We look after laboratory glassware for clients, and we build the equipment that our crews install on their sites. The next thing I want is a closed cell where a small collaborative robot arm takes glass parts, some round and some flat, out of a tray, holds each one under a class 4 marking laser, shows it to a code reader and puts it back. Today people do this by hand, and marks end up crooked or missing. We build the arm ourselves too, so our crews can repair it on site. Plan for 20 cells a year.

The arm should have 900 mm reach and 4 kg payload, and put a mark back in the same place within 0.1 mm. Trays are 400 x 300 mm. The tool flange must be ISO 9409-1-50-4-M6, and the arm's foot must fit our benches: four M10 bolts on a 156 mm circle, with two 6 mm pins midway between them on the same circle. The cell gets a bay 1.8 m wide, 1.4 m deep with the doors shut and 2.4 m high, and the goods lifts limit it to 450 kg. It runs from a 230 V socket, 1,950 W at most. Rooms are 5 to 35 °C and there is glass dust. Anyone may stand beside it without goggles, so class 1 from outside. Opening a door or hitting a stop must kill the laser, and the arm must stand still within a second.

Aim for 45,000 euros a cell in parts and labour. We're a machine-building workshop: two fitters build each cell, and there's no money for moulds or dies.

**Design reasoning**

**What the job comes down to**

Three things drive the design: a part must be turned freely under a fixed lens, no laser light may leave the cabin, and the arm has to hold 4 kg away from its foot. The volume is 20 cells, so even a part used three times per cell is made only 60 times a year.

**An arm on the table, the laser overhead**

A four-axis arm would save two joints, but it turns a part only about an upright axis. A six-axis arm keeps all its bearings inside sealed joints. It stands on the table, and the laser sits on a bridge above, with its lens only 245 mm sideways from the arm's base axis.

Round parts centre themselves between three fingers and flat ones suit two parallel jaws, so the hand needs both. One gripper with a changing station would save weight, but every change costs a trip. I put two grippers on one changer, each tilted 60° from the flange axis, so that turning the last joint half a turn swaps them. The three-finger gripper gives 14 N m × 27/39 ÷ 3 ÷ 32 mm = 101 N a finger before friction. The parallel one has 4.5 N m ÷ (2 × 10 mm) = 225 N at each rack before friction. I count on 150 N at the jaw.

**The shoulder sets the working circle**

Upper arm, forearm and wrist offset give 429 + 411.5 + 106 = 947 mm from the shoulder to the last wrist axis. Three large joints and three small ones cover all axes.

- Large: a 1.4 N m motor through 100:1 at 65 % gives 91 N m all day. The size 25 strain wave reducer is rated 67 N m, with a peak of 157 N m.
- Small: 0.5 N m gives 32 N m. The size 17 reducer is rated 24 and 54 N m.

Weight puts no torque on the base joint's drive, only a tilting moment on its bearing. With 4 kg including the hand, I estimate 130 N m at the shoulder with the arm level, and 161 N m with 4 kg on top of the hand. That exceeds the peak. The elbow sees 58 N m, or 82, which is above its rating but under its peak. At wrist 1, 4 kg at the fingertips hangs up to 366 mm out: 4 × 9.81 × 0.366 = 14 N m, which leaves 10 N m of the rating for the hand and wrist. Their moment must still be worked out, and wrist 1 limited if it's more. Wrists 2 and 3 have shorter levers.

A larger shoulder reducer doesn't fit the barrel that the large joints share. The 110 mm reducer flange already leaves under 5 mm of wall in the 120 mm barrel. So the controller refuses any path above 108 N m of weight. That keeps the tool within 700 mm of the base axis, or 500 mm with 4 kg on top of the hand. A 400 x 300 tray placed centrally in front of the foot has its far corners at about 475 mm.

For the stop, 16 kg m² at 180°/s needs 16 × 3.14 ÷ 0.8 s = 63 N m. With 91 N m of weight that makes 154, under the 157 peak. Above 91 N m the joint slows to 140°/s, and the sum is again 157. There is no spare. Over a whole cycle, the controller also keeps the shoulder's cubic mean under the rated 67 N m. The elbow needs the same limit, which the controller doesn't have yet.

**Inside a joint**

Reducer, frameless motor, brake, two encoders and drive board sit in line round a hollow shaft, so the harness passes through the middle. Strain wave gearing and an encoder on the output serve the 0.1 mm. The brake is a pin that drops into a four-toothed wheel. The wheel slips between a bronze ring and a disc spring, so a caught joint doesn't shock its reducer. The shoulder's stiffer spring should slip at about 0.1 × 553 N × (23.5 + 22.7 mm) × 100 = 256 N m if its inner edge turns on the shim, or at 279 N m if its outer edge slides on the wheel. That is at least 1.5 times the worst level load, but the higher figure is only just under the 284 N m that the reducer bears for a moment. Each brake is tried with a torque wrench, and the shoulder's must slip between 240 and 280 N m.

Barrels and links are A356 sand castings. Die casting needs tools that 60 barrels of each size a year can't repay, and milling them from solid wastes most of the block. Sand casting needs only patterns and core boxes. Walls are cast 3.5 mm thick or more, and each barrel's reducer, motor and bearing seats are machined from the mouth in one setting. The upper arm's waist is 84 mm across with a 3.5 mm wall. At 157 N m it sees 157,000 × 42 ÷ 718,000 = 9 MPa, so the foundry sets the wall, not strength. Caps and their bands are sintered PA12, which needs no mould. Output flanges, motor shafts and cable tubes are turned aluminium.

**Frame, table and walls**

A welded steel frame would need machined pads, paint and drilled holes for every bracket. Slotted 45 mm aluminium profile is sawn, drilled in jigs and screwed together by two fitters, and its slots hold panels, ducts and sensors. Posts and main beams are 45 x 90.

The table is 10 mm stainless plate, hard and easy to wipe clean of glass. Two beams run right under the foot's bolt rows, 110 mm apart. A shoulder torque of 157 N m pulls hardest along the diagonal, with 157 ÷ 0.156 = 1.0 kN on one bolt. One foot pin sits in a round hole and the other in a slot, so the pins' spacing may vary.

Walls are 6 mm opaque ABS, laser-cut. Most stand in rubber channels with 2.5 mm of play at the sides and top.

**Keeping the light in**

One front door would swing over 1.2 m, so there are two of 614 mm. A side door clears the tray easily, with 781 mm between its stops and 522 mm of that free beside its lock, which stands on the table. The gaps round the doors are 3 mm, and 6 mm where the front doors meet. Aluminium stops with rubber buffers cover them and lap a further 9 mm, or 6 mm at the middle. Three guard locks hold the doors. Their tongues are screwed from inside to steel bars in the door rails, so the tongues can't be undone from outside.

A stop cuts the laser at once. The drives then brake, and the brake pins fall after 1 s. The buffer holds 1.5 kJ, enough for 1.15 s at the arm's full 1,300 W if the mains fail.

An extractor draws 150 m³/h past the laser. With 450 W inside, the air warms by at most 450 ÷ (0.042 × 1.2 × 1,005) = 9 K.

**Leads**

The 48 V supply and fieldbus go from board to board through the hollow joints. The grippers' cable runs outside, fixed at the table, both links and the hand, where a crew can replace it quickly. Apart from the mains cord, other leads pass walls in split glands sized to each lead.

**Building and servicing**

Joints are built on the bench. The posts go up first, then the controller shelf, plinth panels, table, arm, walls, bridge, laser, roof and doors. The front plinth panel goes on last and unscrews to reach the controllers. Under a joint's cap, the board comes off first. One set screw then frees the output encoder ring, and carrier and brake follow. Whether a crew can do this on site must be tried on the first arm.

**Check against the brief**

- Reach 900 mm with 4 kg: **missed** under load. The geometry gives 947 mm, but the limit is 700 mm with the hand counted in the 4 kg, and 500 mm with it on top. The shoulder needs a larger reducer, motor and drive in a wider barrel of its own, worked out for 161 N m plus the stop, with spare. That adds weight and a pattern, and the base joint's bearing must be checked for the same load.
- 400 x 300 tray: to be tested. Its far corners lie within the 500 mm limit, but the hand must also fold back to the near edge beside the foot.
- Repeat within 0.1 mm: to be tested.
- Flange and foot: met, with four M6 on a 50 mm circle, and four 11 mm holes and two 6 mm pin seats on 156 mm.
- Bay: met with the doors shut, at 1,600 wide with the console, about 1,235 deep with ducts and pendant cord (mains cord aside) and 2,160 high. The side door swings out to 2,140 wide, so the buyer must still say whether that side is open.
- 450 kg: met at 345 kg, and still met if the first cell weighs a tenth more. The table alone is about 102 kg and needs a hoist.
- 1,950 W: **missed** on paper. Outputs can total 1,300 + 300 + 192 + 48 = 1,840 W, which leaves 110 W for losses. Supplies that lose a tenth would exceed the limit if everything peaked together. The controller must hold the joints to 1,100 W, which gives (1,100 + 540) ÷ 0.9 = 1,822 W but slows the fastest moves. The tenth is a guess, so the draw must be measured at the mains plug.
- 5 to 35 °C: to be tested for drives and electronics. Panels in channels have room to grow: from 20 to 44 °C the tallest gains 0.93 × 0.09 × 24 = 2.0 mm of its 2.5. The roof and front plinth panel are screwed through 6.6 mm holes and may bow when warm. The aluminium roof asked for below cures one; the other needs wider holes under its washers.
- Glass dust: to be tested.
- Class 1 outside: **missed** under a steady beam, otherwise to be tested. The bare steel table has no beam dump, and ABS won't resist a steady beam for long. Above the table, walls, doors and roof must be 2 mm anodised aluminium, which a 10 W beam can't pierce and which weighs no more, with a beam dump under the lens. The rubber channels must suit the thinner sheet, and the plastic glands and the signal tower's foot need metal covers inside the cabin.
- Laser off at a stop or an opened door: met by the interlock, whose two contactors cut the laser's 30 V; test it on every cell.
- Standstill within 1 s: **missed** by a small sag. The arm stops in 0.8 s by calculation, to be tested; if it takes longer, speeds must drop. When the drives let go at 1 s, a joint can still sag 0.7° onto its brake's next tooth, so the pins must fall before that, while the drives can still lower each joint onto its pin.
- 45,000 euros: not costed; quotes and fitters' hours must be added up before release. Stock profile, sand castings and sintered caps serve it.

Other weak spots: the outer cable's loops suit any one joint's full travel, but when several joints turn together the controller must limit them. Fingers and jaws are 8 mm plate as sold, in 8.1 mm slots, so thick plate must be sorted out.

**Stray beam, short reach, peak power, sag after a stop**

The model that follows has none of these four cures yet, and all four hold up release to clients. The stray beam comes first: no laser may fire in the cabin until it's cured.

design.py (build123d, millimetres) builds the pieces and their assembly, and ends with product, the parts list, where each made piece names the folder of its shop programs. Its other words: bodies: what moves as one, the first standing still; joins: how the copies of a body hold; joints: a tree, each at 0 in the pose drawn; stops: copies that meet at the end of a range; couples: gears, screws, belts and cables; cables: drawn only; order: each copy with the way it comes from, and how far; show: about six seconds of the product at work; yearly: how many are made in a year; spec: the ratings, loads, sizes and flows of such a product; drives: what moves each axis; tools: tool points with their payload. Part 1 of 5:

FILE: design.py
"""A six-axis collaborative arm with two grippers, in a profile cabin with a marking laser."""
import functools
import math
from collections import namedtuple
from types import SimpleNamespace as Sizes

from build123d import *


UP = (Align.CENTER, Align.CENTER, Align.MIN)
DOWN = (Align.CENTER, Align.CENTER, Align.MAX)
CUT = Mode.SUBTRACT

# ---------------------------------------------------------------- screws
PITCH = {2: 0.4, 3: 0.5, 4: 0.7, 5: 0.8, 6: 1, 8: 1.25, 10: 1.5, 20: 1.5}
CORE = {2: 1.6, 3: 2.5, 4: 3.3, 5: 4.2, 6: 5, 8: 6.8, 10: 8.5, 20: 18.5}  # tap drills
CLEAR = {2: 2.4, 3: 3.4, 4: 4.5, 5: 5.5, 6: 6.6, 8: 9, 10: 11}
WASHER = {6: (6.4, 12, 1.6), 10: (10.5, 20, 2)}  # ISO 7089: bore, outside, thickness
LARGE_WASHER = (6.4, 18, 1.6)  # ISO 7093 for M6, under each head that bears on plastic sheet
TOOTHED_D, TOOTHED_THICK, TOOTHED_TEETH = 11, 0.7, 8  # DIN 6797 A for M6, pressed flat
CAP_HEAD = {2: (3.8, 1.5), 3: (5.5, 2.5), 4: (7, 3), 5: (8.5, 4), 6: (10, 5), 10: (16, 8)}  # ISO 4762: head, key
BUTTON_HEAD = {3: (5.7, 1.65, 2), 4: (7.6, 2.2, 2.5), 5: (9.5, 2.75, 3), 6: (10.5, 3.3, 4), 8: (14, 4.4, 5)}  # ISO 7380: head, height, key
SUNK_HEAD = {3: (6.72, 2), 4: (8.96, 2.5), 6: (13.44, 4)}  # ISO 10642: head, key
SET_KEY = {2: 0.9, 5: 2.5}  # ISO 4026: key
SUNK = 0.3  # a countersunk head lies this far under the surface
RUN_OUT = 3  # pitches of plain hole under a blind thread
FIT, SPIGOT_PLAY = 0.03, 0.1  # on the diameter: of a pilot, a journal or a bonded seat, and of a spigot in its socket
DOWEL_GRIP = 0.03  # the hole that holds a dowel is reamed this much under size
LEAD = 0.5  # lead-in chamfers

# ---------------------------------------------------------------- arm
BASE_AT = (-22, 110)
BASE_TURN = 25  # the socket for the arm's cable looks this far behind +x
SHOULDER_HEIGHT, UPPER_ARM, FOREARM, FOREARM_OFFSET, FLANGE_REACH = 145, 429, 411.5, 16, 113
POSE = (24, -44.5, 114, -1.5, 33, 64)
TRAVEL = (270, 180, 155, 180, 180, 270)  # each way; within it the controller keeps the arm off itself and the cabin
RATIO = 100
SEAM = 2  # from a barrel's mouth to the next link: the bright rim of the output flange and its running gap
RUNNING_GAP = 0.5

# A link's socket takes a spigot, held by countersunk screws all round.
Socket = namedtuple("Socket", "r bore depth count m length back")
LARGE_SOCKET = Socket(r=56, bore=50, depth=12, count=8, m=4, length=12, back=6.5)
SMALL_SOCKET = Socket(r=42, bore=36, depth=8.5, count=6, m=3, length=12, back=4.5)
BASE_SOCKET = LARGE_SOCKET._replace(r=58, length=16)
ELBOW_SOCKET = LARGE_SOCKET._replace(r=47, bore=41)
END_SOCKET = SMALL_SOCKET._replace(r=43)
TOOL_SOCKET = Socket(r=35.5, bore=20, depth=10, count=4, m=4, length=25, back=6)
KEY_PIN, KEY_PIN_LENGTH, KEY_PIN_OUT = 5, 10, 2  # a dowel in each link's spigot runs in a keyway of its socket
DiscSpring = namedtuple("DiscSpring", "thick free newtons")


def joint_sizes(**given):
    """Heights along a joint's axis, from the barrel's mouth towards its cap. The inside is"""
    j = Sizes(**given)
    j.output = j.seat - j.output_height
    j.gear_end = j.seat + j.gear_depth
    j.input_end = j.seat + j.input_depth
    j.land = j.seat + 4 * j.m
    j.sleeve_at = j.stack_at - 2
    j.stack_end = j.stack_at + j.stack
    j.wall_end = j.wall_at + BEARING_WIDTH + 2
    j.ratchet_at = j.wall_end + RATCHET_LIFT
    j.shaft_end = j.ratchet_at + RATCHET_THICK + SPRING_ROOM
    j.spring_height = SPRING_ROOM - j.shim_thick
    j.carrier_at = j.wall_end + LOW_PILLAR
    j.carrier_top = j.carrier_at + CARRIER_THICK
    j.board_at = j.carrier_top + MID_PILLAR
    j.board_top = j.board_at + BOARD_THICK
    j.boss_at = j.board_top + j.top_pillar
    j.web_end = j.output - j.web
    return j


BEARING_WIDTH, TUBE_BEARING_WIDTH, RATCHET_LIFT, RATCHET_THICK, RATCHET_TEETH = 7, 4, 1, 2, 4
SPRING_ROOM = 1.5  # for the brake's disc spring and its shim
WAVE_ROOM, WAVE_FREE, WAVE_THICK, WAVE_NEWTONS = 1, 2.5, 0.4, 60  # the motor's rear bearing floats against a wave washer
RING_PILOT, RING_HUB, RING_SCREW_ANGLE, TUBE_FLAT = 1, 3, 210, 0.4  # the motor's ring is centred on its shaft; the output's is set on a flat of the cable tube
TACK_LENGTH, TACK_THREAD, TACK_POCKET = 20, 4, 4.2  # two M2 screws hold and clock the motor's shaft while its magnets enter the stator
GAP_PAD, GAP_PAD_Y = (34, 18, 8.5), -36  # leads a large bridge's heat into the carrier
LOW_PILLAR, MID_PILLAR, CARRIER_THICK, BOARD_THICK, MOTOR_RING_THICK, OUTPUT_RING_THICK = 12, 8, 4, 1.6, 2.5, 2
PILLAR_ANGLES, SOLENOID_ANGLE, READER_ANGLE = (60, 180, 300), 120, 25
SOLENOID_D, SOLENOID_HEIGHT, SOLENOID_NOSE, SOLENOID_PITCH, BRAKE_PIN, BRAKE_PLUNGER, BRAKE_STROKE = 12, 14, 10, 0.75, 5, 7, 3
READER_DEPTH, READER_WIDTH, READER_PITCH, READER_GAP, READER_HOLE, LOW_READER, TOP_READER = 8, 16, 11, 0.4, 2.2, 7, 4
LIP_HEIGHT, SEAL_WIDTH, SEAL_CASE, SEAL_PRESS = 4.3, 4, 1.2, 0.2  # a shaft seal in each barrel's mouth runs on the output flange's lip
GEAR_SCREWS, SHAFT_SCREWS, CORE_WIRE, THIN_LEAD, CAMERA_LINE = 12, 6, 1, 1.5, 2
LEAD_SLOT, LEAD_SLOT_HEIGHT, LEAD_SLOT_DEPTH = 15, 6, 20  # passes the motor's leads with their MR30 plug
MOTOR_PLUG_Z, MOTOR_PLUG_PITCH, ENCODER_PLUGS = 3, 3.5, (12.6, 20.6)
# Amass XT60: upright on a large board, so that its plug goes on from above while the cap is off
BUS_BODY, BUS_NOSE, BUS_HEIGHT, BUS_PITCH, BUS_HOLE, BUS_PIN, BUS_PIN_LENGTH = (8.1, 15.5), (6, 13.4, 7.5), 15.5, 7.2, 4.5, 4.3, 3.5
BUS_TAIL, BUS_TAIL_D, LINE_PASS = 8, 9, 12  # the plug's hood grips the harness and leads it out sideways; the camera's line passes beside it
RIM_SLANT, BAND_SLANT = 27, 23  # the barrel's rim and the cap's rim rise towards the port
BARREL_WALL, BAND_WALL, CAP_WALL, BAND_LIP = 4, 4.2, 2.5, 3
RIM_GAP, BAND_SKIRT, GASKET_THICK, GASKET_ROOM = 0.8, 1.2, 4, 2.7  # the band clears the cast rim and squeezes the foam by a third
# A joint's torques are its reducer's ratings; through it, at 65 %, the motor gives 91 N m (small: 32) all day and 158 (53) at the board's peak current.
# With 4 kg, hand included (or on top of the hand), the shoulder holds 79 (93) N m at 450 mm from the base's axis, 96 (115) at 600 and 130 (161) level; the elbow 58 (82) at most.
# So the controller works out the shoulder's moment from pose and load, and refuses any path that breaks one of these limits
SHOULDER_MOST = 108  # N m of weight, the reducer's highest average: the tool stays within 700 mm of the base's axis, or 500 with 4 kg on top of the hand
SHOULDER_DWELL = 91  # N m, the motor's all-day torque; above it the shoulder stays 10 s at most and slows to 140 degrees a second. A cycle's cubic mean stays under the rated 67
STOP_TIME, STOP_DELAY = 0.8, 1  # s: within those limits peak torque stops 16 kg m2 in the first; the safety relay lets the brake pins fall after the second
LARGE = joint_sizes(
    name="Large", r=60, mouth=58, length=150, port_z=71, port_x=73, socket=LARGE_SOCKET, blend=8, rim=105.5, band=118, crown=13,
    size=25, rated=67, peak=157, speed=180, seat=18, flange_d=110, flange_thick=9, flange_pcd=102, gear_d=90, gear_depth=27.5, output_height=21,
    output_d=76, output_pcd=57, m=4, flange_screw=16, output_screw=10, hollow=29, hollow_od=35, input_d=42, input_depth=33.5, input_pcd=35.5,
    stator_d=85, stack=13, stack_at=54, winding=5.5, stator_bore=63, rotor_bore=51, stator_rim=2.2, wall_at=75.5, sleeve=49, room_top=70,
    journal=45, bearing_d=58, shaft_screw=45, web=5, recess=35, tube_d=26, tube_bore=21, tube_journal=25, tube_bearing=32, tube_flange=31,
    ratchet_root=28, ratchet_tip=35, pin_r=33, ring_d=50, pillar_r=45, carrier_r=50, carrier_flat=44, top_pillar=30, lead_y=-14,
    harness=6, motor_lead=2, board_hole=22, plug_in=-22, plug_out=33, plug_z=28, motor_plug=(29, -22), drop=52.5, motor_drop=53, line_z=14,
    spring_d=54, spring=DiscSpring(0.65, 1.7, 338), shim_d=55, shim_thick=0.5, seal_bore=100, seal_d=112,
    motor="1.4 N m, 48 V, 11.5 A, wound for 3000 rpm", amps=11.5, grams=(1366, 420, 200, 164, 168, 120))
SMALL = joint_sizes(
    name="Small", r=44, mouth=43, length=118, port_z=54, port_x=50, socket=SMALL_SOCKET, blend=5, rim=80, band=90, crown=11,
    size=17, rated=24, peak=54, speed=225, seat=17, flange_d=80, flange_thick=7, flange_pcd=74, gear_d=64, gear_depth=28.5, output_height=20,
    output_d=54, output_pcd=40, m=3, flange_screw=12, output_screw=8, hollow=19, hollow_od=24, input_d=32, input_depth=35.5, input_pcd=25.5,
    stator_d=60, stack=10, stack_at=54.5, winding=4.5, stator_bore=43, rotor_bore=33, stator_rim=1.8, wall_at=70.5, sleeve=35, room_top=52.5,
    journal=32, bearing_d=44, shaft_screw=40, web=4, recess=24, tube_d=18, tube_bore=14, tube_journal=17, tube_bearing=23, tube_flange=22,
    ratchet_root=21, ratchet_tip=28, pin_r=26, ring_d=38, pillar_r=33.5, carrier_r=38, carrier_flat=30, top_pillar=8, lead_y=-10,
    harness=4, motor_lead=1.6, board_hole=15, plug_in=-17, plug_out=20, plug_z=3.5, motor_plug=(24, -17), drop=37.2, motor_drop=36.5, line_z=8,
    spring_d=40, spring=DiscSpring(0.5, 1.3, 181), shim_d=45, shim_thick=0.8, seal_bore=70, seal_d=82,
    motor="0.5 N m, 48 V, 5.5 A, 4000 rpm", amps=5.5, grams=(652, 200, 120, 68, 70, 54))
SHOULDER_SPRING = DiscSpring(0.75, 1.9, 553)  # the shoulder's brake holds the level arm with its load 1.5 times over

# Foot: four 11 mm holes on a 156 mm circle and two 6 mm pins.
BASE_HEIGHT = SHOULDER_HEIGHT - LARGE.port_z - SEAM
BASE_R, BASE_FLANGE, BASE_CONE, BASE_INSIDE, BASE_PCD, BASE_POCKET, BASE_PIN = 88, 11, 81, 62, 156, 21, 6
BASE_PIN_DEPTH, BASE_SLOT, BASE_SLOT_PLAY = 8, 8, 0.05  # one pin locates the foot in a reamed hole; the other clocks it in a slot that points at that hole
BASE_PLUG_Z = 32
TUBE_WALL, ELBOW_WALL = 3.5, 4.5
UPPER_TUBE = Sizes(length=UPPER_ARM - 2 * LARGE.port_x, start=LARGE_SOCKET, end=LARGE_SOCKET, waist=42, waist_at=0.5)
ELBOW_AXIS = LARGE.port_x - FOREARM_OFFSET  # from the elbow's face to the forearm's axis
ELBOW_DOME, ELBOW_PORT, ELBOW_BLEND = 50, 68, 8
FORE_TUBE = Sizes(length=FOREARM - ELBOW_PORT - SMALL.port_x, start=ELBOW_SOCKET, end=SMALL_SOCKET, waist=38, waist_at=0.6)
STRAP_WIDTH, STRAP_THICK, UPPER_STRAP_AT, FORE_STRAP_AT, UPPER_CLIP, FORE_CLIP = 22, 2, 138, 232, 200, 0
BUCKLE_LENGTH, BUCKLE_HEIGHT, UPPER_BUCKLE, FORE_BUCKLE = 16, 3, 55, 45

# Tool flange: ISO 9409-1-50-4-M6.
END_LENGTH = FLANGE_REACH - SMALL.port_z - SEAM
FLANGE_THICK, FLANGE_RIM, FLANGE_D, FLANGE_PCD, FLANGE_PILOT, FLANGE_PILOT_DEPTH, FLANGE_PIN = 9, 3, 63, 50, 31.5, 6, 6
END_BODY = END_LENGTH - FLANGE_THICK
END_BORE, END_SCREW_R, END_SCREW_THREAD, LIGHT_WIDTH, LIGHT_BORE, TOOL_BOARD_D, TOOL_BOARD_PITCH = 32, 36.5, 8, 4, 40.5, 56, 42
FITTING_PITCH = 1  # sockets and buttons have M8 x 1
END_FITTINGS = (("Tool socket", 0, 17), ("Tool socket", 0, 31), ("Guide button", 330, 26), ("Guide button", 200, 26))
# The wrist camera stands behind the end module and looks along the flange's axis
POD_AXIS, POD_R, POD_FROM, POD_TO, POD_EAR, POD_EAR_ANGLE, POD_FLOOR, POD_LEAD_Z = 75, 28, 10, 43, 4, 52, 4, 19
CLIP_ANGLE, CLIP_Z, CLIP_WIDTH, CLIP_WALL, CLIP_EYE = 167, 35, 10, 1.5, (11, 5)  # takes the tool cable's pull off its plug
CAMERA_D, CAMERA_LENGTH, CAMERA_PITCH = 46, 36, 30

# ---------------------------------------------------------------- changer and grippers
TOOL_R, TOOL_SPLAY, CHANGER_CENTRE, CHANGER_REACH, CHANGER_FLOOR, TOOL_PLATE = 35.5, 60, 32, 36, 9, 12
CHANGER_ROOM, CHANGER_PIN_DEPTH, CHANGER_PLUG_THREAD, CHANGER_PLUG_OUT, CHANGER_PLUG_TAIL = 32, 8, 8, 13, 16
DIAMOND_HEAD, DIAMOND_PLAY, DIAMOND_LAND, DIAMOND_ANGLE = 6, 0.02, 1, 30  # the pilot centres the changer, and a diamond pin only clocks it
TOOL_PIN, TOOL_PIN_R, TOOL_PIN_ANGLE = 4, 27, 22.5  # lets a gripper go on one way only
BODY_BORE, BODY_SCREW_R = 27, 31.2
# A 42 mm gear motor's face: a 25 mm boss and four M4 on a 32 mm circle; its key is DIN 6885, 3 x 3
MOTOR_D, MOTOR_LENGTH, MOTOR_PILOT, MOTOR_BOSS, MOTOR_PCD, MOTOR_THREAD, MOTOR_SHAFT, MOTOR_KEY = 42, 50, 25, 2.5, 32, 8, 10, 3
MOTOR_HEADS, MOTOR_WAY, GRIP_BOARD_D, GRIP_BOARD_PITCH, GRIP_BOARD_FLAT = 4.5, 14, 48, 30, 21
MODULE, GEAR_WIDTH, BACKLASH, HEAD_FLOOR = 1, 8, 0.08, 10
GEAR_AT = HEAD_FLOOR + 0.5
# At the board's 2 A each finger presses with 100 N on a 40 mm part, and each jaw with 150 N; the motor's brake then holds the grip.
CENTRIC = Sizes(body=66, head=22, lid=9, seam=14, lobe=18, pinion=39, wheel=27, arm=32, swing=79, shut=155, turn=60, screws=(60, 180, 300), rpm=20, rated=5, peak=14)
CENTRIC.pivot = MODULE * (CENTRIC.pinion + CENTRIC.wheel) / 2
WHEEL_STUB, WHEEL_SHAFT, STUB_BEARING, SHAFT_BEARING, WHEEL_BEARING_WIDTH, LID_RELIEF, LID_HOLE = 8, 12, 16, 21, 5, 0.3, 12.5
LID_PIN_R, LID_PIN_ANGLES, LID_PIN_OUT = 29, (45, 195), 4  # two dowels line the lid's bearings up with the head's
FINGER_THICK, FINGER_ROOT, FINGER_DROP, FINGER_SLOT, TIP_D, TIP_LENGTH = 8, 7, 22, 3, 10, 27
PARALLEL = Sizes(body=77, head=20.1, lid=6, r=44.5, seam=17, flare=(38, 67), pinion=20, stroke=19, open=3, screws=(65, 115, 245, 295), rpm=60, rated=2, peak=4.5)
RACK_FROM, RACK_TO, RACK_BACK, RACK_THICK, RACK_GAPS, RACK_SCREW_Y = -28, 12, 23, 10, range(-8, 3), 15.5
KEEL_WIDTH, KEEL_DEPTH, KEEL_PLAY = 5, 3, 0.1  # each rack's keel runs in a groove of the head; racks, grooves and lid are greased
JAW_WIDTH, JAW_FOOT, JAW_BRIDGE, JAW_LENGTH, JAW_KEY = 16, 8, 13, 46, 2
JAW_PAD, JAW_PAD_LENGTH, SERVICE_PLUG_Z = 1.5, 28, 58

# ---------------------------------------------------------------- cabin
P = 45  # profile with 8 mm slots and M8 cores, anodised as sold
SLOT, SLOT_LIP, SLOT_DEPTH, SLOT_SKIN, SLOT_WIDE, KEY_HOLE, END_THREAD = 8.2, 4.5, 14.5, 2, 26, 7, 23
INSIDE_X, OUTSIDE_Y = 620, 560
OUTSIDE_X, POST_Y = INSIDE_X + P, OUTSIDE_Y - 2 * P
WALL_X, WALL_Y = INSIDE_X + P / 2, OUTSIDE_Y - P / 2
POST_FOOT, BASE_RAIL, TABLE, TABLE_THICK = 45, 115, 900, 10
BEAM_TOP, MID_TOP, ROOF = TABLE - TABLE_THICK, 1735, 1990
LINTEL = ROOF - 2 * P
PANEL, ROOF_THICK = 6, 6
GASKET_FLOOR, GASKET_PINCH, PANEL_PLAY = 1.5, 0.3, 2.5  # a panel stands in a rubber channel, with room to grow for 40 K at its sides and top
BOLT_Y = round(BASE_PCD / 2 * math.sqrt(0.5))
TABLE_RAILS, ARM_BEAMS = (-438, -200), (BASE_AT[1] - BOLT_Y, BASE_AT[1] + BOLT_Y)
TABLE_SCREWS = [(side * x, y) for side in (-1, 1) for x, y in [(195, TABLE_RAILS[0])] + [(495, y) for y in TABLE_RAILS] + [(195, y) for y in ARM_BEAMS]]
TABLE_SCREWS += [(BASE_AT[0], y) for y in ARM_BEAMS]  # under the arm's base
TABLE_LAP, GLAND_HOLE, GLAND_THREAD, GLAND_NUT = 15, 20.5, 12, 5
# Each lead passes table, roof or wall in a split M20 gland, whose insert is of the lead's size; the domes lie under the table and inside the cabin
Entry = namedtuple("Entry", "at d count", defaults=(1,))
TOOL_CABLE, LEAD_D = 6, 5
TABLE_GLANDS = Sizes(tool=Entry((-115, 210), TOOL_CABLE), arm=Entry((40, 290), 10), reader=Entry((-200, 490), LEAD_D), backlight=Entry((-455, 385), LEAD_D), lock=Entry((-345, -130), LEAD_D))
DUCT_X, PLINTH_GLAND_Z = 480, 700
ROOF_GLANDS = [Entry((side * 340, -472), LEAD_D) for side in (-1, 1)]
FRIEZE_GLANDS = [Entry((DUCT_X - 40, 1765), 8), Entry((DUCT_X, 1765), 12), Entry((DUCT_X + 40, 1800), 7)]
PLINTH_GLANDS = [Entry((e.at[0], PLINTH_GLAND_Z), e.d) for e in FRIEZE_GLANDS] + [Entry((side * 20 - DUCT_X, PLINTH_GLAND_Z), LEAD_D, 3) for side in (-1, 1)]
SHELF_RAILS = (-170, 170)
BRIDGE_Y, REAR_BRIDGE_Y, UPRIGHTS = 97.5, 312.5, (-345, 290)
JAMBS = (-402.5, POST_Y - P / 2)
DOOR_GAP, HINGE_THICK, HINGE_HEIGHT, HINGE_INSET, HANDLE_PITCH = 3, 6, 50, 150, 120
FRONT_DOOR = Sizes(width=INSIDE_X - 2 * DOOR_GAP, height=LINTEL - TABLE - 2 * DOOR_GAP, latch=32, reach=1)
SIDE_DOOR = Sizes(width=JAMBS[1] - JAMBS[0] - P - 2 * DOOR_GAP, height=MID_TOP - P - TABLE - 2 * DOOR_GAP, latch=160, reach=-1)
HATCH_LAP = 10  # the front of the plinth unscrews, for the controllers
HATCH_SCREWS = [(side * WALL_X, z) for side in (-1, 1) for z in (200, 480, 760)] + [(side * 220, BASE_RAIL - P / 2) for side in (-1, 1)]
DOOR_ANGLES = (85, 135, 0)  # left, right, side
LOCK_LENGTH, LOCK_SIZE, LOCK_HOLES, LOCK_SLOT_Z, LOCK_SLOT_X, LOCK_SPACER = 190, 42, (48, 183), -25.5, 21, 9
LOCK_COVER = (LOCK_HOLES[1] - LOCK_HOLES[0] - 12, LOCK_SIZE - 3, 8)
LATCH_BLOCK, LATCH_WIDTH, LATCH_REACH, LATCH_PITCH, LATCH_CLEAR = 20, 22, 42, 20, 2  # shut on its buffers, a door keeps its tongue's block clear of the lock
LATCH_SCREW, LATCH_SINK, NUT_BAR = 20, 8, (50, 24, 6)  # a tongue is screwed from inside to a bar in the rail's hollow: nothing of it can be reached from outside
LOCK_X = DOOR_GAP + P + FRONT_DOOR.latch - LATCH_REACH - LOCK_SLOT_X
DOOR_PLANE = P - OUTSIDE_Y
LOCK_Y = DOOR_PLANE + LATCH_BLOCK + LATCH_CLEAR + LOCK_SIZE / 2
SIDE_LOCK_Y = JAMBS[0] + P / 2 + DOOR_GAP + P + SIDE_DOOR.latch + LATCH_REACH
ANGLE_LENGTH, ANGLE_WIDTH, ANGLE_HEIGHT, ANGLE_WALL, ANGLE_SCREWS = 500, 60, 40, 6, (-225, 0, 225)
# Door stops: each laps a gap round a door and carries a rubber buffer, so that no straight line leads out of the shut cabin.
STOP_LAP, STOP_BUFFER, STOP_THICK, STOP_LEG, STOP_FOOT, STOP_WALL = 12, 3, 5, 38, 30, 3
DoorStop = namedtuple("DoorStop", "angle length screws shared", defaults=((),))  # an angle or a stepped strip; shared: screws that hold something else too
DOOR_STOPS = {
    "Sill": DoorStop(True, 2 * INSIDE_X - 1, range(-560, 561, 280)), "Post": DoorStop(True, LINTEL - TABLE - 2 * STOP_LAP, range(-420, 421, 280)),
    "Lintel": DoorStop(False, 2 * INSIDE_X - 1, (-560, -390, 390, 560), ANGLE_SCREWS),
    "Meeting": DoorStop(False, FRONT_DOOR.height, (-420, -240, 240, 420), (-HANDLE_PITCH / 2, HANDLE_PITCH / 2)),  # on the right door, which shuts last
    "Side sill": DoorStop(True, JAMBS[1] - JAMBS[0] - P + 2 * STOP_LAP, range(-360, 361, 360)), "Jamb": DoorStop(False, MID_TOP - P - TABLE - STOP_LAP, range(-300, 301, 300)),
    "Side head": DoorStop(False, SIDE_DOOR.width, range(-300, 301, 300))}  # outside, on the side door
GUSSET, GUSSET_WALL, GUSSET_HOLE, STRAP_PLATE = 42, 5, 24, 3
LASER_X, LASER_Y, LASER_LENGTH, LASER_WIDTH, LASER_HEIGHT, LASER_LENS = -313, 205, 374, 140, 135, 65
LASER_PLATE_X, LASER_PLATE_THICK = (-322, 10), 8
LASER_SCREWS = [(x, y) for x in (20, 300) for y in (-50, 50)]
READER_X, READER_PLATE_WIDTH, READER_PLATE_DROP, CAMERA_AT = -222, 100, 137.5, (12, -107)
BACKLIGHT_AT, BACKLIGHT_SIZE = (-455, 210), (100, 250, 20)
LAMP_LENGTH, LAMP_PITCH, REAR_LAMP, SIDE_LAMP = 320, 290, (322, 1620), (70, 1457)
CONSOLE_Z, CONSOLE_WIDTH, TOWER_AT, TOWER_HEIGHT = 1400, 270, (-560, -440), 164
SECOND_STOP_AT, ENABLING_GRIP_AT = (400, 740), (-400, 700)  # on the plinth's front, under the doors' swing
COIL_D, COIL_PITCH, COIL_TURNS, GRIP_GLAND_Z, HOLSTER_SCREWS = 32, 7, 30, 200, (-90, 20)  # the grip's coiled cord is 3.2 m long
# 150 m3/h pass from the inlet over the laser to the extractor: with 450 W inside, the cabin stays 6 K over the room
EXTRACTOR_AT, EXTRACTOR_SIZE, EXTRACTOR_PITCH = (LASER_X + LASER_LENS, (BRIDGE_Y + WALL_Y) / 2), (260, 400, 160), 200
INLET_AT, INLET_SIZE, INLET_PITCH, AIR_HOLE = (400, 400), (170, 170, 60), 140, 120
ROOF_SCREWS = [(x, y * WALL_Y) for x in (-560, 0, 560) for y in (-1, 1)] + [(x * WALL_X, 0) for x in (-1, 1)]
CABINETS = (("Safety cabinet", -420, 300, 420), ("Arm controller", -30, 420, 230), ("Laser supply", 450, 300, 260), ("Buffer module", 240, 100, 200))
# Outside the cabin the leads lie in ducts with lids, screwed to the profiles' slots; leads enter by the ends and by notches
Duct = namedtuple("Duct", "width height start end screws notches", defaults=((),))
DUCT_WALL, DUCT_SKIRT, DUCT_NOTCH, DUCT_FOOT = 2, 5, 80, PLINTH_GLAND_Z + 60
REAR_SLOTS = (BEAM_TOP - P / 2, MID_TOP - 1.5 * P)
DUCTS = {"Post": Duct(25, 25, CONSOLE_Z + 170, ROOF - 10, (CONSOLE_Z + 200, ROOF - 100)),
         "Roof": Duct(60, 40, -OUTSIDE_Y, OUTSIDE_Y, (-WALL_Y, BRIDGE_Y, WALL_Y), ((-465, 1), (-465, -1), (EXTRACTOR_AT[1], -1))),
         "Left rear": Duct(60, 40, DUCT_FOOT, ROOF - 10, (*REAR_SLOTS, ROOF - 1.5 * P)), "Right rear": Duct(100, 40, DUCT_FOOT, MID_TOP - 30, REAR_SLOTS)}
ROOF_CLAMPS = (-200, 200)  # hold the right lock's lead along the lintel
MAINS_AT = (-420, -200)
# Mains plug CEE 7/7 with its cord
PLUG_CEE_D = 39.5  # largest diameter
PLUG_CEE_NOSE = 36.8  # diameter of the part that enters the socket
PLUG_CEE_DEEP = 17.5  # how far it enters the socket's recess
PLUG_CEE_PIN = 4.8  # pin diameter
PLUG_CEE_PIN_L = 19  # pin length
PLUG_CEE_APART = 19  # pins, centre to centre
PLUG_CEE_EARTH_Y = 10  # hole for a French socket's earth pin, from the middle
PLUG_CEE_SLOT = 9  # width of the two channels for the socket's earth clips
PLUG_CEE_FLOOR = 15.2  # floor of those channels, from the middle; CEE 7/17 has them deep enough to take a French earth pin too
PLUG_CEE_STRIPS = 2  # earth contact strips
PLUG_CEE_BODY = 38  # length of the body behind its face
PLUG_CEE_GRIP = [22, 15]  # width and thickness at the cord's end
PLUG_CEE_SLEEVE = 24  # length of the bend relief
PLUG_CEE_RINGS = 5  # ribs of the bend relief
PLUG_CEE_SCREW = 0  # recess of the screw in the face, 0 if moulded
PLUG_CEE_CORD = 8.4  # cord diameter (rewireable: the hole for it)
PLUG_CEE_SHOWN = 60
# Crimp ring terminal M6 of the earth wire
RING_TERMINAL_HOLE = 6.4  # hole in the ring
RING_TERMINAL_B = 12  # ring's outer diameter
RING_TERMINAL_T = 0.8  # ring thickness
RING_TERMINAL_F = 11  # from the stud's axis to the sleeve
RING_TERMINAL_H = 10.5  # sleeve length
RING_TERMINAL_BARREL = 4.0  # barrel's outer diameter; its bore is BARREL - 2 T
RING_TERMINAL_BARRELL = 4.8  # barrel length
RING_TERMINAL_SLEEVE = 4.9  # sleeve diameter before crimping


# ---------------------------------------------------------------- features
def outline(points, plane=Plane.XZ):
    """A closed outline; on XZ its points are (radius, height)."""
    with BuildSketch(plane) as sketch:
        Polygon(*points, align=None)
    return sketch.sketch


def ring(bore, d, low, high):
    return [(bore / 2, low), (d / 2, low), (d / 2, high), (bore / 2, high)]


def turned(points):
    with BuildPart() as part:
        revolve(outline(points), Axis.Z)
    return part.part


def polar(r, angle):
    return r * math.cos(math.radians(angle)), r * math.sin(math.radians(angle))


def circle_of(d, count, z=0, start=0, flip=False):
    """Places on a pitch circle, looking up, or down if flipped."""
    return [Pos(*polar(d / 2, start + 360 * k / count), z) * Rot(180 * flip, 0, 0) for k in range(count)]


def spokes(r, angles, z=0, flip=False):
    return [Pos(*polar(r, a), z) * Rot(180 * flip, 0, 0) for a in angles]


def radial(r, angle, z):
    """A place on a round wall, looking outwards."""
    return Rot(0, 0, angle) * Pos(r, 0, z) * Rot(0, 90, 0)


def socket_ring(s, r, face=Location()):
    """The screws' places round a socket whose face is z = 0, looking out along +z."""
    return [face * radial(r, 360 * (k + 0.5) / s.count, -s.back) for k in range(s.count)]


def key_pin(s, face=Location()):
    """The place of a spigot's dowel, for a socket whose face is z = 0."""
    return face * radial(s.bore, 0, -s.back)


def drilled(places, d, depth):
    with Locations(*places):
        Cylinder(d / 2, depth, align=DOWN, mode=CUT)


def led_in(places, d):
    with Locations(*places):
        Cone(d / 2, d / 2 + LEAD, LEAD, align=DOWN, mode=CUT)


def tapped(places, m, depth):
    """Blind threads, with the tap drill's run-out and point."""
    r, deep = CORE[m] / 2, depth + RUN_OUT * PITCH[m]
    hole = turned([(0, 0), (0, -deep - 0.6 * r), (r, -deep), (r, -depth), (m / 2, -depth), (m / 2, 0)])
    with Locations(*places):
        add(hole, mode=CUT)


def countersunk(places, m, depth):
    top, r = SUNK_HEAD[m][0] / 2 + SUNK, CLEAR[m] / 2
    hole = turned([(0, 2), (0, -depth), (r, -depth), (r, r - top), (top + 2, 2)])
    with Locations(*places):
        add(hole, mode=CUT)


def threads(places, m, depth, male=False, pitch=None):
    return [{"male": male, "d": m, "pitch": pitch or PITCH[m], "from": spot(p), "to": spot(p, (0, 0, -depth))} for p in places]


def spot(frame, point=(0, 0, 0)):
    return [round(v, 4) for v in (frame * Pos(point)).position]


def way(frame, vector=(0, 0, 1)):
    return [round(v, 6) + 0.0 for v in (frame * Pos(vector)).position - frame.position]


def facing(point, z, x=None):
    return Location(Plane(origin=point, x_dir=x, z_dir=z))


FLIP = Rot(180, 0, 0)


# ---------------------------------------------------------------- standard parts
def hexagon(flats, z=0):
    with BuildSketch(Plane.XY.offset(z)) as sketch:
        RegularPolygon(flats / 2, 6, major_radius=False)
    return sketch.sketch


def make_cap_screw(m, length):
    head, key = CAP_HEAD[m]
    with BuildPart() as screw:
        revolve(outline([(0, -length), (m / 2, -length), (m / 2, 0), (head / 2, 0), (head / 2, 0.9 * m), (0.45 * head, m), (0, m)]), Axis.Z)
        extrude(hexagon(key, m), -0.55 * m, mode=CUT)
    return screw.part


def make_button_screw(m, length):
    head, high, key = BUTTON_HEAD[m]
    with BuildPart() as screw:
        revolve(outline([(0, -length), (m / 2, -length), (m / 2, 0), (head / 2, 0), (head / 2, 0.15 * high), (0.42 * head, 0.55 * high), (0.62 * key, high), (0, high)]), Axis.Z)
        extrude(hexagon(key, high), -0.6 * high, mode=CUT)
    return screw.part


def make_countersunk_screw(m, length):
    head, key = SUNK_HEAD[m]
    with BuildPart() as screw:
        revolve(outline([(0, -length), (m / 2, -length), (m / 2, (m - head) / 2), (head / 2, 0), (0, 0)]), Axis.Z)
        extrude(hexagon(key), -0.4 * m, mode=CUT)
    return screw.part


def make_set_screw(m, length):
    with BuildPart() as screw:
        revolve(outline([(0, -length), (0.38 * m, -length), (m / 2, 0.12 * m - length), (m / 2, 0), (0, 0)]), Axis.Z)
        extrude(hexagon(SET_KEY[m]), -0.39 * length, mode=CUT)
    return screw.part


def make_dowel(d, length):
    with BuildPart() as pin:
        Cylinder(d / 2, length, align=UP)
        chamfer(pin.edges().filter_by(GeomType.CIRCLE), LEAD)
    return pin.part


def make_diamond_pin():
    """A round shank to press in, and a head that is ground away but for two lands, at +y and -y."""
    shank, head, top = FLANGE_PIN / 2, (FLANGE_PIN - DIAMOND_PLAY) / 2, CHANGER_PIN_DEPTH + DIAMOND_HEAD
    slope = math.tan(math.radians(DIAMOND_ANGLE))
    waist = DIAMOND_LAND / 2 + slope * math.sqrt(head ** 2 - (DIAMOND_LAND / 2) ** 2)
    with BuildPart() as pin:
        revolve(outline([(0, 0), (shank - LEAD, 0), (shank, LEAD), (shank, CHANGER_PIN_DEPTH), (head, CHANGER_PIN_DEPTH), (head, top - LEAD), (head - LEAD, top), (0, top)]), Axis.Z)
        with BuildSketch(Plane.XY.offset(CHANGER_PIN_DEPTH)):
            Circle(FLANGE_PIN)
            Polygon((waist, 0), (0, waist / slope), (-waist, 0), (0, -waist / slope), align=None, mode=CUT)
        extrude(amount=DIAMOND_HEAD, mode=CUT)
    return pin.part


def make_washer(m):
    bore, d, thick = WASHER[m]
    return turned(ring(bore, d, 0, thick))


def make_large_washer():
    bore, d, thick = LARGE_WASHER
    return turned(ring(bore, d, 0, thick))


def make_one_way_screw():
    """Two ramps in its head let a driver tighten it, and throw the driver out the other way."""
    head, high, _ = BUTTON_HEAD[6]
    with BuildPart() as screw:
        revolve(outline([(0, -LATCH_SCREW), (3, -LATCH_SCREW), (3, 0), (head / 2, 0), (head / 2, 0.4 * high), (0.35 * head, high), (0, high)]), Axis.Z)
        for turn in (0, 180):
            ramp = outline([(-0.8, high / 2), (0.8, high / 2), (head / 3, high), (-0.8, high)], Plane.YZ)
            extrude(Rot(0, 0, turn) * ramp, head / 2, mode=CUT)
    return screw.part


def make_toothed_washer():
    with BuildPart() as washer:
        with BuildSketch():
            Circle(TOOTHED_D / 2)
            Circle(WASHER[6][0] / 2, mode=CUT)
            with PolarLocations(TOOTHED_D / 2, TOOTHED_TEETH):
                Rectangle(2.2, 1.4, mode=CUT)
        extrude(amount=TOOTHED_THICK)
    return washer.part


def make_lock_nut():
    with BuildPart() as nut:
        extrude(hexagon(16), 8.4)
        Hole(5)
    return nut.part


def pillar_stud(length):
    return 8 if length == MID_PILLAR else 6


def pillar_thread(length):
    return min(length - 0.5, 8)


def make_pillar(length, stud=6):
    with BuildPart() as pillar:
        extrude(hexagon(5.5), length)
        Cylinder(1.5, stud, align=DOWN)
        drilled([Pos(0, 0, length)], 3, pillar_thread(length))
    return pillar.part


def make_inner_ring(bore, d, width):
    land, middle = bore / 2 + (d - bore) / 6, width / 2
    return turned([(bore / 2, 0), (land, 0), (land, middle - 0.8), (land + 0.8, middle - 0.8), (land + 0.8, middle + 0.8), (land, middle + 0.8), (land, width), (bore / 2, width)])


def make_outer_ring(bore, d, width):
    """The outer ring with its shields, and the track that holds it on the balls."""
    land, inside, middle = d / 2 - (d - bore) / 6, bore / 2 + (d - bore) / 6 + 0.05, width / 2
    return turned([(inside, 0.3), (land, 0.3), (land, 0), (d / 2, 0), (d / 2, width), (land, width), (land, width - 0.3), (inside, width - 0.3),
                   (inside, middle + 0.85), (inside + 0.8, middle + 0.85), (inside + 0.8, middle - 0.85), (inside, middle - 0.85)])


def make_slot_nut():
    with BuildPart() as nut:
        half = [(3.9, 1.2), (3.9, 0), (6.75, 0), (6.75, -4), (4.35, -6.4)]
        extrude(outline(half + [(-y, z) for y, z in half[::-1]], Plane.YZ), 8, both=True)
        Hole(3)
    return nut.part


# ---------------------------------------------------------------- joints
def port(j):
    """The face of a barrel's side port, looking out, with x towards the cap."""
    return facing((j.port_x, 0, j.port_z), (1, 0, 0), (0, 0, 1))


def slant(height, angle):
    return Plane(origin=(0, 0, height), z_dir=(-math.sin(math.radians(angle)), 0, math.cos(math.radians(angle))))


def socket_profile(s):
    """What is bored out of a socket."""
    return [(0, 0), (0, -s.depth - 0.5), (s.bore, -s.depth - 0.5), (s.bore, -LEAD), (s.bore + LEAD, 0)]


def keyway_outline(s):
    with BuildSketch() as slot:
        with Locations((s.bore - 1, 0)):
            SlotOverall(2 * (KEY_PIN_OUT + 3), KEY_PIN + FIT)
    return slot.sketch


def keyway_depth(s):
    return s.back + KEY_PIN / 2 + 1


def keyway(s, face):
    extrude(face * keyway_outline(s), -keyway_depth(s), mode=CUT)


def barrel_skin(j):
    """The barrel with its port blended in, before the rim is cut."""
    with BuildPart() as skin:
        revolve(outline([(0, 0), (j.mouth, 0), (j.r, j.port_z - j.socket.r - j.blend - 0.5), (j.r, j.length), (0, j.length)]), Axis.Z)
        with Locations(port(j)):
            Cylinder(j.socket.r, j.port_x, align=DOWN)
        fillet(skin.edges().filter_by(GeomType.BSPLINE), j.blend)
    return skin.part


def barrel_bores(j):
    """(radius, from, to): reducer flange, reducer, stator, windings, bearing, and the bearing's shoulder."""
    radii = (j.flange_d / 2 + 0.25, j.gear_d / 2, j.stator_d / 2 + 0.025, j.stator_d / 2 - j.stator_rim + 1, (j.bearing_d + FIT) / 2, j.bearing_d / 2 - 2)
    heights = (0, j.seat, j.sleeve_at, j.stack_end, j.wall_at, j.wall_at + BEARING_WIDTH + WAVE_ROOM, j.wall_end)
    return list(zip(radii, heights, heights[1:]))


LED_IN = (1, 2, 4)  # the bores that have a lead-in


def port_room(j):
    """The cored room behind the port; the harness climbs through it."""
    with BuildPart() as room:
        with Locations(port(j)):
            Cylinder(j.socket.bore - 5, j.port_x, align=DOWN)
        revolve(outline([(0, 0), (j.r - 3.5, 0), (j.r - 3.5, j.land - 2), (j.sleeve, j.land + 0.5), (j.sleeve, j.length), (0, j.length)]), Axis.Z, mode=CUT)
    return room.part


def motor_room(j):
    """The cored room behind the reducer's seat and round the motor's sleeve"""
    wall, inner = j.r - BARREL_WALL, j.stator_d / 2 - 8
    collar = [(j.sleeve - 1, j.room_top), (j.sleeve - 1, j.sleeve_at)] * (j.room_top > j.sleeve_at)
    with BuildPart() as room:
        with BuildSketch(Plane.XZ) as section:
            Polygon((inner, j.land), (wall, j.land), (wall, j.room_top), *collar, (inner, j.sleeve_at), align=None)
            fillet(section.vertices().filter_by(lambda v: v.X > inner), 3)
        revolve(axis=Axis.Z)
    return room.part


def gear_screws(j):
    return circle_of(j.flange_pcd, GEAR_SCREWS, j.seat, 15, flip=True)


def gear_thread(j):
    return j.flange_screw - j.flange_thick + 1.5


def lead_slot(j):
    return facing((j.sleeve + 3, j.lead_y, j.wall_at - LEAD_SLOT_HEIGHT / 2 - 0.5), (1, 0, 0), (0, 1, 0))


def barrel_outside(j):
    with BuildPart() as outside:
        add(barrel_skin(j))
        split(bisect_by=slant(j.rim, RIM_SLANT), keep=Keep.BOTTOM)
        with Locations((0, 0, j.seat)):
            Cylinder(j.r - BAND_WALL - 1, j.wall_end - j.seat, align=UP)  # steps in under the band
    return outside.part


def barrel_casting(j):
    with BuildPart() as casting:
        add(barrel_outside(j))
        with Locations((0, 0, j.wall_end)):
            Cylinder(j.r - BARREL_WALL, j.length, align=UP, mode=CUT)  # room for brake, encoders and board
        add(motor_room(j), mode=CUT)
        add(port_room(j), mode=CUT)
    return casting.part


def barrel(j):
    bore = [(0, 0)]
    for k, (r, low, high) in enumerate(barrel_bores(j)):
        bore += [(r + LEAD, low), (r, low + LEAD), (r, high)] if k in LED_IN else [(r, low), (r, high)]
    with BuildPart() as housing:
        add(barrel_casting(j))
        revolve(outline(bore + [(0, j.wall_end)]), Axis.Z, mode=CUT)
        drilled([FLIP], j.seal_d, SEAL_WIDTH)
        led_in([FLIP], j.seal_d)
        with Locations(port(j)):
            add(turned(socket_profile(j.socket)), mode=CUT)
        keyway(j.socket, port(j))
        countersunk(socket_ring(j.socket, j.socket.r, port(j)), j.socket.m, 7)
        tapped(gear_screws(j), j.m, gear_thread(j))
        tapped(spokes(j.pillar_r, PILLAR_ANGLES, j.wall_end), 3, 7)
        with BuildSketch(Plane(lead_slot(j))):
            SlotOverall(LEAD_SLOT, LEAD_SLOT_HEIGHT)
        extrude(amount=-LEAD_SLOT_DEPTH, mode=CUT)
    return housing.part


def cap_skin(j, wall=0):
    with BuildPart() as skin:
        Cylinder(j.r - wall, j.length - wall, align=UP)
        fillet(skin.edges().filter_by(GeomType.CIRCLE).sort_by(Axis.Z)[-1], j.crown - wall)
    return skin.part


def over_rim(j, gap):
    return slant(j.rim, RIM_SLANT).offset(gap)


def band(j):
    """The pale ring between barrel and cap; its lip seats the cap, and its skirt hides the gasket."""
    with BuildPart() as rebate:
        add(cap_skin(j, BAND_SKIRT))
        split(bisect_by=over_rim(j, GASKET_ROOM), keep=Keep.BOTTOM)
    with BuildPart() as lip:
        add(cap_skin(j, CAP_WALL + 0.25))
        split(bisect_by=slant(j.band + BAND_LIP, BAND_SLANT), keep=Keep.BOTTOM)
    with BuildPart() as part:
        add(cap_skin(j))
        split(bisect_by=slant(j.band, BAND_SLANT), keep=Keep.BOTTOM)
        add(lip.part)
        split(bisect_by=over_rim(j, RIM_GAP), keep=Keep.TOP)
        add([cap_skin(j, BAND_WALL), rebate.part], mode=CUT)
    return part.part


def cap_gasket(j):
    """A foam strip, stuck round the band's rebate; drawn at its free thickness, so that half its squeeze lies in the band and half in the barrel's rim."""
    with BuildPart() as strip:
        revolve(outline(ring(2 * (j.r - BAND_WALL), 2 * (j.r - BAND_SKIRT), 0, j.length)), Axis.Z)
        split(bisect_by=over_rim(j, (GASKET_ROOM - GASKET_THICK) / 2), keep=Keep.TOP)
        split(bisect_by=over_rim(j, (GASKET_ROOM + GASKET_THICK) / 2), keep=Keep.BOTTOM)
    return strip.part


def cap_seat(j):
    return j.boss_at + 2.5


def cap(j):
    with BuildPart() as room:
        add(cap_skin(j, CAP_WALL))
        with Locations(*spokes(j.pillar_r, PILLAR_ANGLES, j.boss_at)):
            Cylinder(4.6, j.length, align=UP, mode=CUT)  # screw bosses
    with BuildPart() as part:
        add(cap_skin(j))
        add(room.part, mode=CUT)
        split(bisect_by=slant(j.band, BAND_SLANT), keep=Keep.TOP)
        tops = spokes(j.pillar_r, PILLAR_ANGLES, j.length)
        drilled(tops, 6.4, j.length - cap_seat(j))
        drilled(tops, CLEAR[3], j.length - j.boss_at)
    return part.part


def output_profile(j):
    """Its lip is the seal's journal: fine-turned without lead, hard anodised and polished to Ra 0.4."""
    s, lip, end = j.socket, j.seal_bore / 2, -SEAM - j.socket.depth
    spigot, rim, pilot, bore = s.bore - SPIGOT_PLAY / 2, j.mouth - 0.5, j.output_d / 2, j.tube_d / 2
    return [(bore, j.web_end + LEAD), (bore + LEAD, j.web_end), (j.recess, j.web_end), (j.recess, end), (spigot - LEAD, end), (spigot, end + LEAD), (spigot, -SEAM),
            (rim, -SEAM), (rim, -RUNNING_GAP), (lip, -RUNNING_GAP), (lip, LIP_HEIGHT - 2 * LEAD), (lip - LEAD, LIP_HEIGHT), (j.gear_d / 2 + 1, LIP_HEIGHT),
            (j.gear_d / 2 + 1, -RUNNING_GAP), (pilot + LEAD, -RUNNING_GAP), (pilot, -RUNNING_GAP - LEAD), (pilot, j.output), (bore, j.output)]


def output_seal(j):
    """Its dust lip looks out and its main lip in, with grease between them; both are drawn free, and press on the journal."""
    r, seat, root = j.seal_bore / 2, j.seal_d / 2, SEAL_CASE
    case = [(seat, 0), (seat, SEAL_WIDTH - LEAD), (seat - LEAD, SEAL_WIDTH), (seat - root, SEAL_WIDTH), (seat - root, root)]
    lips = [(r + 2, root), (r + 1.2, 3), (r + 0.5, 3.2), (r - SEAL_PRESS, 2.6), (r + 0.9, root), (r - SEAL_PRESS, 0.3), (r + 0.2, 0)]
    return turned(case + lips)

def output_holes(j):
    return circle_of(j.output_pcd, GEAR_SCREWS, j.web_end, 15, flip=True)


def spigot_holes(j):
    return socket_ring(j.socket, j.socket.bore, Pos(0, 0, -SEAM))


def spigot_pin(j):
    return key_pin(j.socket, Pos(0, 0, -SEAM))


def spigot_thread(j):
    return 2.5 * j.socket.m


def output_flange(j):
    with BuildPart() as flange:
        revolve(outline(output_profile(j)), Axis.Z)
        drilled(output_holes(j), CLEAR[j.m], j.web)
        tapped(spigot_holes(j), j.socket.m, spigot_thread(j))
        drilled([spigot_pin(j)], KEY_PIN - DOWEL_GRIP, KEY_PIN_LENGTH - KEY_PIN_OUT)
    return flange.part


def cable_tube_profile(j):
    end, body, journal, bore = j.carrier_top + OUTPUT_RING_THICK + RING_HUB + 1, (j.tube_d - FIT) / 2, (j.tube_journal - FIT) / 2, j.tube_bore / 2
    return [(bore, j.web_end - 1), (bore + LEAD, j.web_end - 1.5), (j.tube_flange / 2, j.web_end - 1.5), (j.tube_flange / 2, j.web_end), (body, j.web_end), (body, j.carrier_at),
            (journal, j.carrier_at), (journal, end - 0.3), (journal - 0.3, end), (bore + 0.3, end), (bore, end - 0.3)]


def ring_screw(j, out=0):
    """Where the output ring's set screw bears on the cable tube's flat, above the carrier's top."""
    return radial(j.tube_journal / 2 - TUBE_FLAT + out, RING_SCREW_ANGLE, OUTPUT_RING_THICK + 0.5 + RING_HUB / 2)


def cable_tube(j):
    with BuildPart() as tube:
        revolve(outline(cable_tube_profile(j)), Axis.Z)
        with Locations(Pos(0, 0, j.carrier_top + 0.5) * ring_screw(j)):
            Box(RING_HUB + 1, j.tube_journal, 1, align=UP, mode=CUT)
    return tube.part


def rotor_at(j):
    return j.stack_at - 2


def shaft_profile(j):
    seat, journal, pilot, collar = (j.rotor_bore - FIT) / 2, (j.journal - FIT) / 2, (j.input_d + FIT) / 2, j.rotor_bore / 2 + 2.5
    low, top = j.input_end - 3, j.shaft_end + RING_PILOT
    return [(j.hollow / 2, j.input_end), (pilot, j.input_end), (pilot, low + 0.3), (pilot + 0.3, low), (collar, low), (collar, rotor_at(j)), (seat, rotor_at(j)), (seat, j.wall_at),
            (journal, j.wall_at), (journal, top - 0.3), (journal - 0.3, top), (j.hollow / 2, top)]


def shaft_holes(j, z):
    return circle_of(j.input_pcd, SHAFT_SCREWS, z)


def tack_holes(j, z):
    return circle_of(j.input_pcd, 2, z, 180 / SHAFT_SCREWS)


def tack_seat(j):
    return j.input_end + TACK_LENGTH - TACK_THREAD


def motor_shaft(j):
    top = j.shaft_end + RING_PILOT
    with BuildPart() as shaft:
        revolve(outline(shaft_profile(j)), Axis.Z)
        drilled(shaft_holes(j, top), CLEAR[3], top - j.input_end)
        drilled(tack_holes(j, top), TACK_POCKET, top - tack_seat(j))
        drilled(tack_holes(j, top), CLEAR[2], top - j.input_end)
    return shaft.part


def wave_washer(j):
    return turned(ring(j.bearing_d - 5, j.bearing_d - 0.4, 0, WAVE_ROOM))


def friction_profile(j):
    return ring(j.journal + 0.1, j.journal + 4, j.wall_at + BEARING_WIDTH, j.ratchet_at)


def ratchet(j):
    """The brake's wheel: the pin catches a tooth, and the wheel slips between friction ring and disc spring. Both faces have molybdenum grease, friction 0.1:
    base and elbow slip at 156 N m, the shoulder at 256 and the wrists at 60; the reducers bear 284 (small: 110) for a moment.
    Each brake is tried with a torque wrench before its carrier goes on; the shoulder's must slip between 240 and 280 N m."""
    with BuildPart() as wheel:
        with BuildSketch() as shape:
            Circle(j.ratchet_root)
            with PolarLocations(j.ratchet_tip / 2, RATCHET_TEETH, start_angle=SOLENOID_ANGLE + 180 / RATCHET_TEETH):
                RectangleRounded(j.ratchet_tip, 7, 1.5)
            fillet(shape.vertices().filter_by(lambda v: abs(math.hypot(v.X, v.Y) - j.ratchet_root) < 0.01 and abs(v.Y) > 0.01), 1.5)
            Circle(j.journal / 2 + 0.15, mode=CUT)
        extrude(amount=RATCHET_THICK)
    return wheel.part


def disc_spring(j, spring):
    """Drawn at its fitted height, between ratchet and shim; it also clamps the bearing's inner ring on the shaft.
    There it works on the flat of its curve: 0.2 of wear takes 3 % of the shoulder's force, and 8 % at most of the others'."""
    bore, rim = j.journal / 2 + 0.2, j.spring_d / 2
    return turned([(bore, j.spring_height - spring.thick), (rim, 0), (rim, spring.thick), (bore, j.spring_height)])


def brake_shim(j):
    """DIN 988. The stack under it is gauged, and its thickness is picked in steps of 0.1 to give the spring its fitted height."""
    return turned(ring(j.journal + 0.1, j.shim_d, 0, j.shim_thick))


def reader_place(j, z):
    return Rot(0, 0, READER_ANGLE) * Pos(j.ring_d / 2 + READER_GAP + READER_DEPTH / 2, 0, z)


def reader_holes(frame=Location(), z=0):
    return [frame * Pos(0, side * READER_PITCH / 2, z) for side in (-1, 1)]


def carrier_outline(j):
    with BuildSketch() as shape:
        Circle(j.carrier_r)
        split(bisect_by=Plane.YZ.offset(j.carrier_flat), keep=Keep.BOTTOM)  # the harness and the encoders' leads pass the flat
        fillet(shape.vertices().filter_by(lambda v: v.X > 0), 4)
    return shape.sketch


def carrier(j):
    """Carries the cable tube's rear bearing, the brake's solenoid and both encoder heads."""
    with BuildPart() as plate:
        extrude(carrier_outline(j), CARRIER_THICK)
        Hole((j.tube_bearing + FIT) / 2)
        drilled(spokes(j.pillar_r, PILLAR_ANGLES, CARRIER_THICK), CLEAR[3], CARRIER_THICK)
        drilled(spokes(j.pin_r, [SOLENOID_ANGLE], CARRIER_THICK), SOLENOID_NOSE, CARRIER_THICK)
        drilled(reader_holes(reader_place(j, CARRIER_THICK)), READER_HOLE, CARRIER_THICK)
    return plate.part


def drive_board(j):
    with BuildPart() as board:
        extrude(carrier_outline(j), BOARD_THICK)
        Hole(j.board_hole / 2)  # wider than the cable tube, for the harness with its plugs
        drilled(spokes(j.pillar_r, PILLAR_ANGLES, BOARD_THICK), 3.2, BOARD_THICK)
        drilled(spokes(j.pin_r, [SOLENOID_ANGLE], BOARD_THICK), SOLENOID_D + 2, BOARD_THICK)
        if j is LARGE:  # a small board's bus sockets are surface-mounted, so that no live tail stands over the encoder's hub
            drilled([place * pin for place in BUS_SOCKETS for pin in BUS_PINS], BUS_HOLE, BOARD_THICK)
    return board.part


BUS_SOCKETS = [Pos(x - BUS_TAIL, 0, BOARD_THICK) for x in (LARGE.plug_in, LARGE.plug_out)]
BUS_PINS = [Pos(0, side * BUS_PITCH / 2) for side in (1, -1)]


def keyed_outline(thick, width):
    """Two corners are cut off, so that the plug goes in one way only."""
    with BuildSketch() as shape:
        Rectangle(thick, width)
        chamfer(shape.vertices().group_by(Axis.Y)[-1], thick / 3)
    return shape.sketch


def bus_nose():
    with BuildPart() as nose:
        extrude(Pos(0, 0, BUS_HEIGHT) * keyed_outline(*BUS_NOSE[:2]), -BUS_NOSE[2])
    return nose.part


def make_bus_socket():
    with BuildPart() as socket:
        extrude(keyed_outline(*BUS_BODY), BUS_HEIGHT)
        add(bus_nose(), mode=CUT)
        with Locations(*BUS_PINS):
            Cylinder(BUS_PIN / 2, BUS_PIN_LENGTH, align=DOWN)
    return socket.part


def make_bus_plug():
    """Its hood is clipped on once the harness is threaded."""
    with BuildPart() as plug:
        extrude(Pos(0, 0, BUS_HEIGHT) * keyed_outline(*BUS_BODY), LARGE.plug_z + BUS_TAIL_D / 2 + 0.5 - BUS_HEIGHT)
        add(bus_nose())
        with Locations(facing((0, 0, LARGE.plug_z), (1, 0, 0))):
            Cylinder(BUS_TAIL_D / 2, BUS_TAIL, align=UP)
    return plug.part


def reducer_case(j):
    with BuildPart() as case:
        r, top, flange = j.gear_d / 2, j.output + 3, j.seat - j.flange_thick
        revolve(outline([(j.output_d / 2 + 0.45, top), (r - 0.8, top), (r, top + 0.8), (r, flange), (j.flange_d / 2, flange), (j.flange_d / 2, j.seat), (r, j.seat), (r, j.gear_end - 0.8),
                         (r - 0.8, j.gear_end), (j.hollow_od / 2 + 0.45, j.gear_end), (j.hollow_od / 2 + 0.45, j.seat - 2), (j.output_d / 2 + 0.45, j.seat - 2)]), Axis.Z)
        drilled(circle_of(j.flange_pcd, GEAR_SCREWS, j.seat, 15), j.m + 0.5, j.flange_thick)
        drilled(circle_of(0.86 * j.gear_d, 6, j.gear_end, 30), 0.07 * j.gear_d, 2)  # sunk screws of its cover
    return case.part


def reducer_output_holes(j):
    return circle_of(j.output_pcd, GEAR_SCREWS, j.output, 15, flip=True)


def reducer_output(j):
    with BuildPart() as disc:
        revolve(outline(ring(j.hollow_od + 0.9, j.output_d, j.output, j.seat - 2.3)), Axis.Z)
        drilled(reducer_output_holes(j), j.m, 1.5 * j.m + 0.5)
    return disc.part


def reducer_input(j):
    with BuildPart() as shaft:
        revolve(outline([(j.hollow / 2, j.output + 0.5), (j.hollow_od / 2, j.output + 0.5), (j.hollow_od / 2, j.gear_end + 0.4), (j.input_d / 2, j.gear_end + 0.4), (j.input_d / 2, j.input_end), (j.hollow / 2, j.input_end)]), Axis.Z)
        drilled(shaft_holes(j, j.input_end), 3, input_thread(j))
        drilled(tack_holes(j, j.input_end), 2, input_thread(j))
    return shaft.part


def input_thread(j):
    return j.input_end - j.gear_end - 0.4


def stator(j):
    with BuildPart() as stack:
        revolve(outline(ring(j.stator_bore, j.stator_d, j.stack_at, j.stack_end)), Axis.Z)
        with Locations((0, 0, j.stack_at)), PolarLocations(j.stator_bore / 2, 18):
            Box(2.4, 1.2, j.stack, align=UP, mode=CUT)  # slot mouths
    return stack.part


def windings(j):
    outer, inner = j.stator_d / 2 - j.stator_rim, j.stator_bore / 2 + 1.3
    with BuildPart() as coils:
        for root, tip in ((j.stack_at, j.stack_at - j.winding), (j.stack_end, j.stack_end + j.winding)):
            knee = root + 0.7 * (tip - root)
            revolve(outline([(inner, root), (outer, root), (outer, knee), (outer - 1.4, tip), (inner + 1.4, tip), (inner, knee)]), Axis.Z)
            with Locations((0, 0, tip)), PolarLocations((outer + inner) / 2, 18):
                Box(outer - inner + 2, 1, 1.5 * j.winding, mode=CUT)  # between the coils
    return coils.part


def rotor(j):
    with BuildPart() as magnets:
        revolve(outline(ring(j.rotor_bore, j.stator_bore - 1.2, rotor_at(j), j.stack_end + 2)), Axis.Z)
        with Locations((0, 0, rotor_at(j))), PolarLocations(j.stator_bore / 2 - 0.6, 20):
            Box(5, 0.5, j.stack + 4, align=UP, mode=CUT)  # between the magnets
    return magnets.part


def motor_ring(j):
    with BuildPart() as part:
        revolve(outline(ring(j.hollow, j.ring_d, 0, MOTOR_RING_THICK)), Axis.Z)
        drilled([FLIP], j.journal, RING_PILOT)
        drilled(shaft_holes(j, MOTOR_RING_THICK), CLEAR[3], MOTOR_RING_THICK)
    return part.part


def output_ring(j):
    """With its set screw out it comes off the cable tube, and frees carrier, brake and output flange."""
    bore, top = j.tube_journal / 2, OUTPUT_RING_THICK + 0.5
    with BuildPart() as part:
        revolve(outline([(bore, 0), (bore + 1, 0), (bore + 1, 0.5), (j.ring_d / 2, 0.5), (j.ring_d / 2, top), (bore + RING_HUB, top), (bore + RING_HUB, top + RING_HUB), (bore, top + RING_HUB)]), Axis.Z)
        drilled([ring_screw(j, RING_HUB + TUBE_FLAT)], 2, RING_HUB + TUBE_FLAT)
    return part.part


def make_motor_encoder_head():
    with BuildPart() as head:
        Box(READER_DEPTH, READER_WIDTH, LOW_READER, align=DOWN)
        drilled(reader_holes(), 2, 5)
    return head.part


def make_output_encoder_head():
    with BuildPart() as head:
        Box(READER_DEPTH, READER_WIDTH, TOP_READER, align=UP)
        drilled(reader_holes(z=TOP_READER), READER_HOLE, TOP_READER)
    return head.part


def make_gap_pad():
    """Drawn at its free thickness."""
    with BuildPart() as pad:
        Box(*GAP_PAD)
    return pad.part
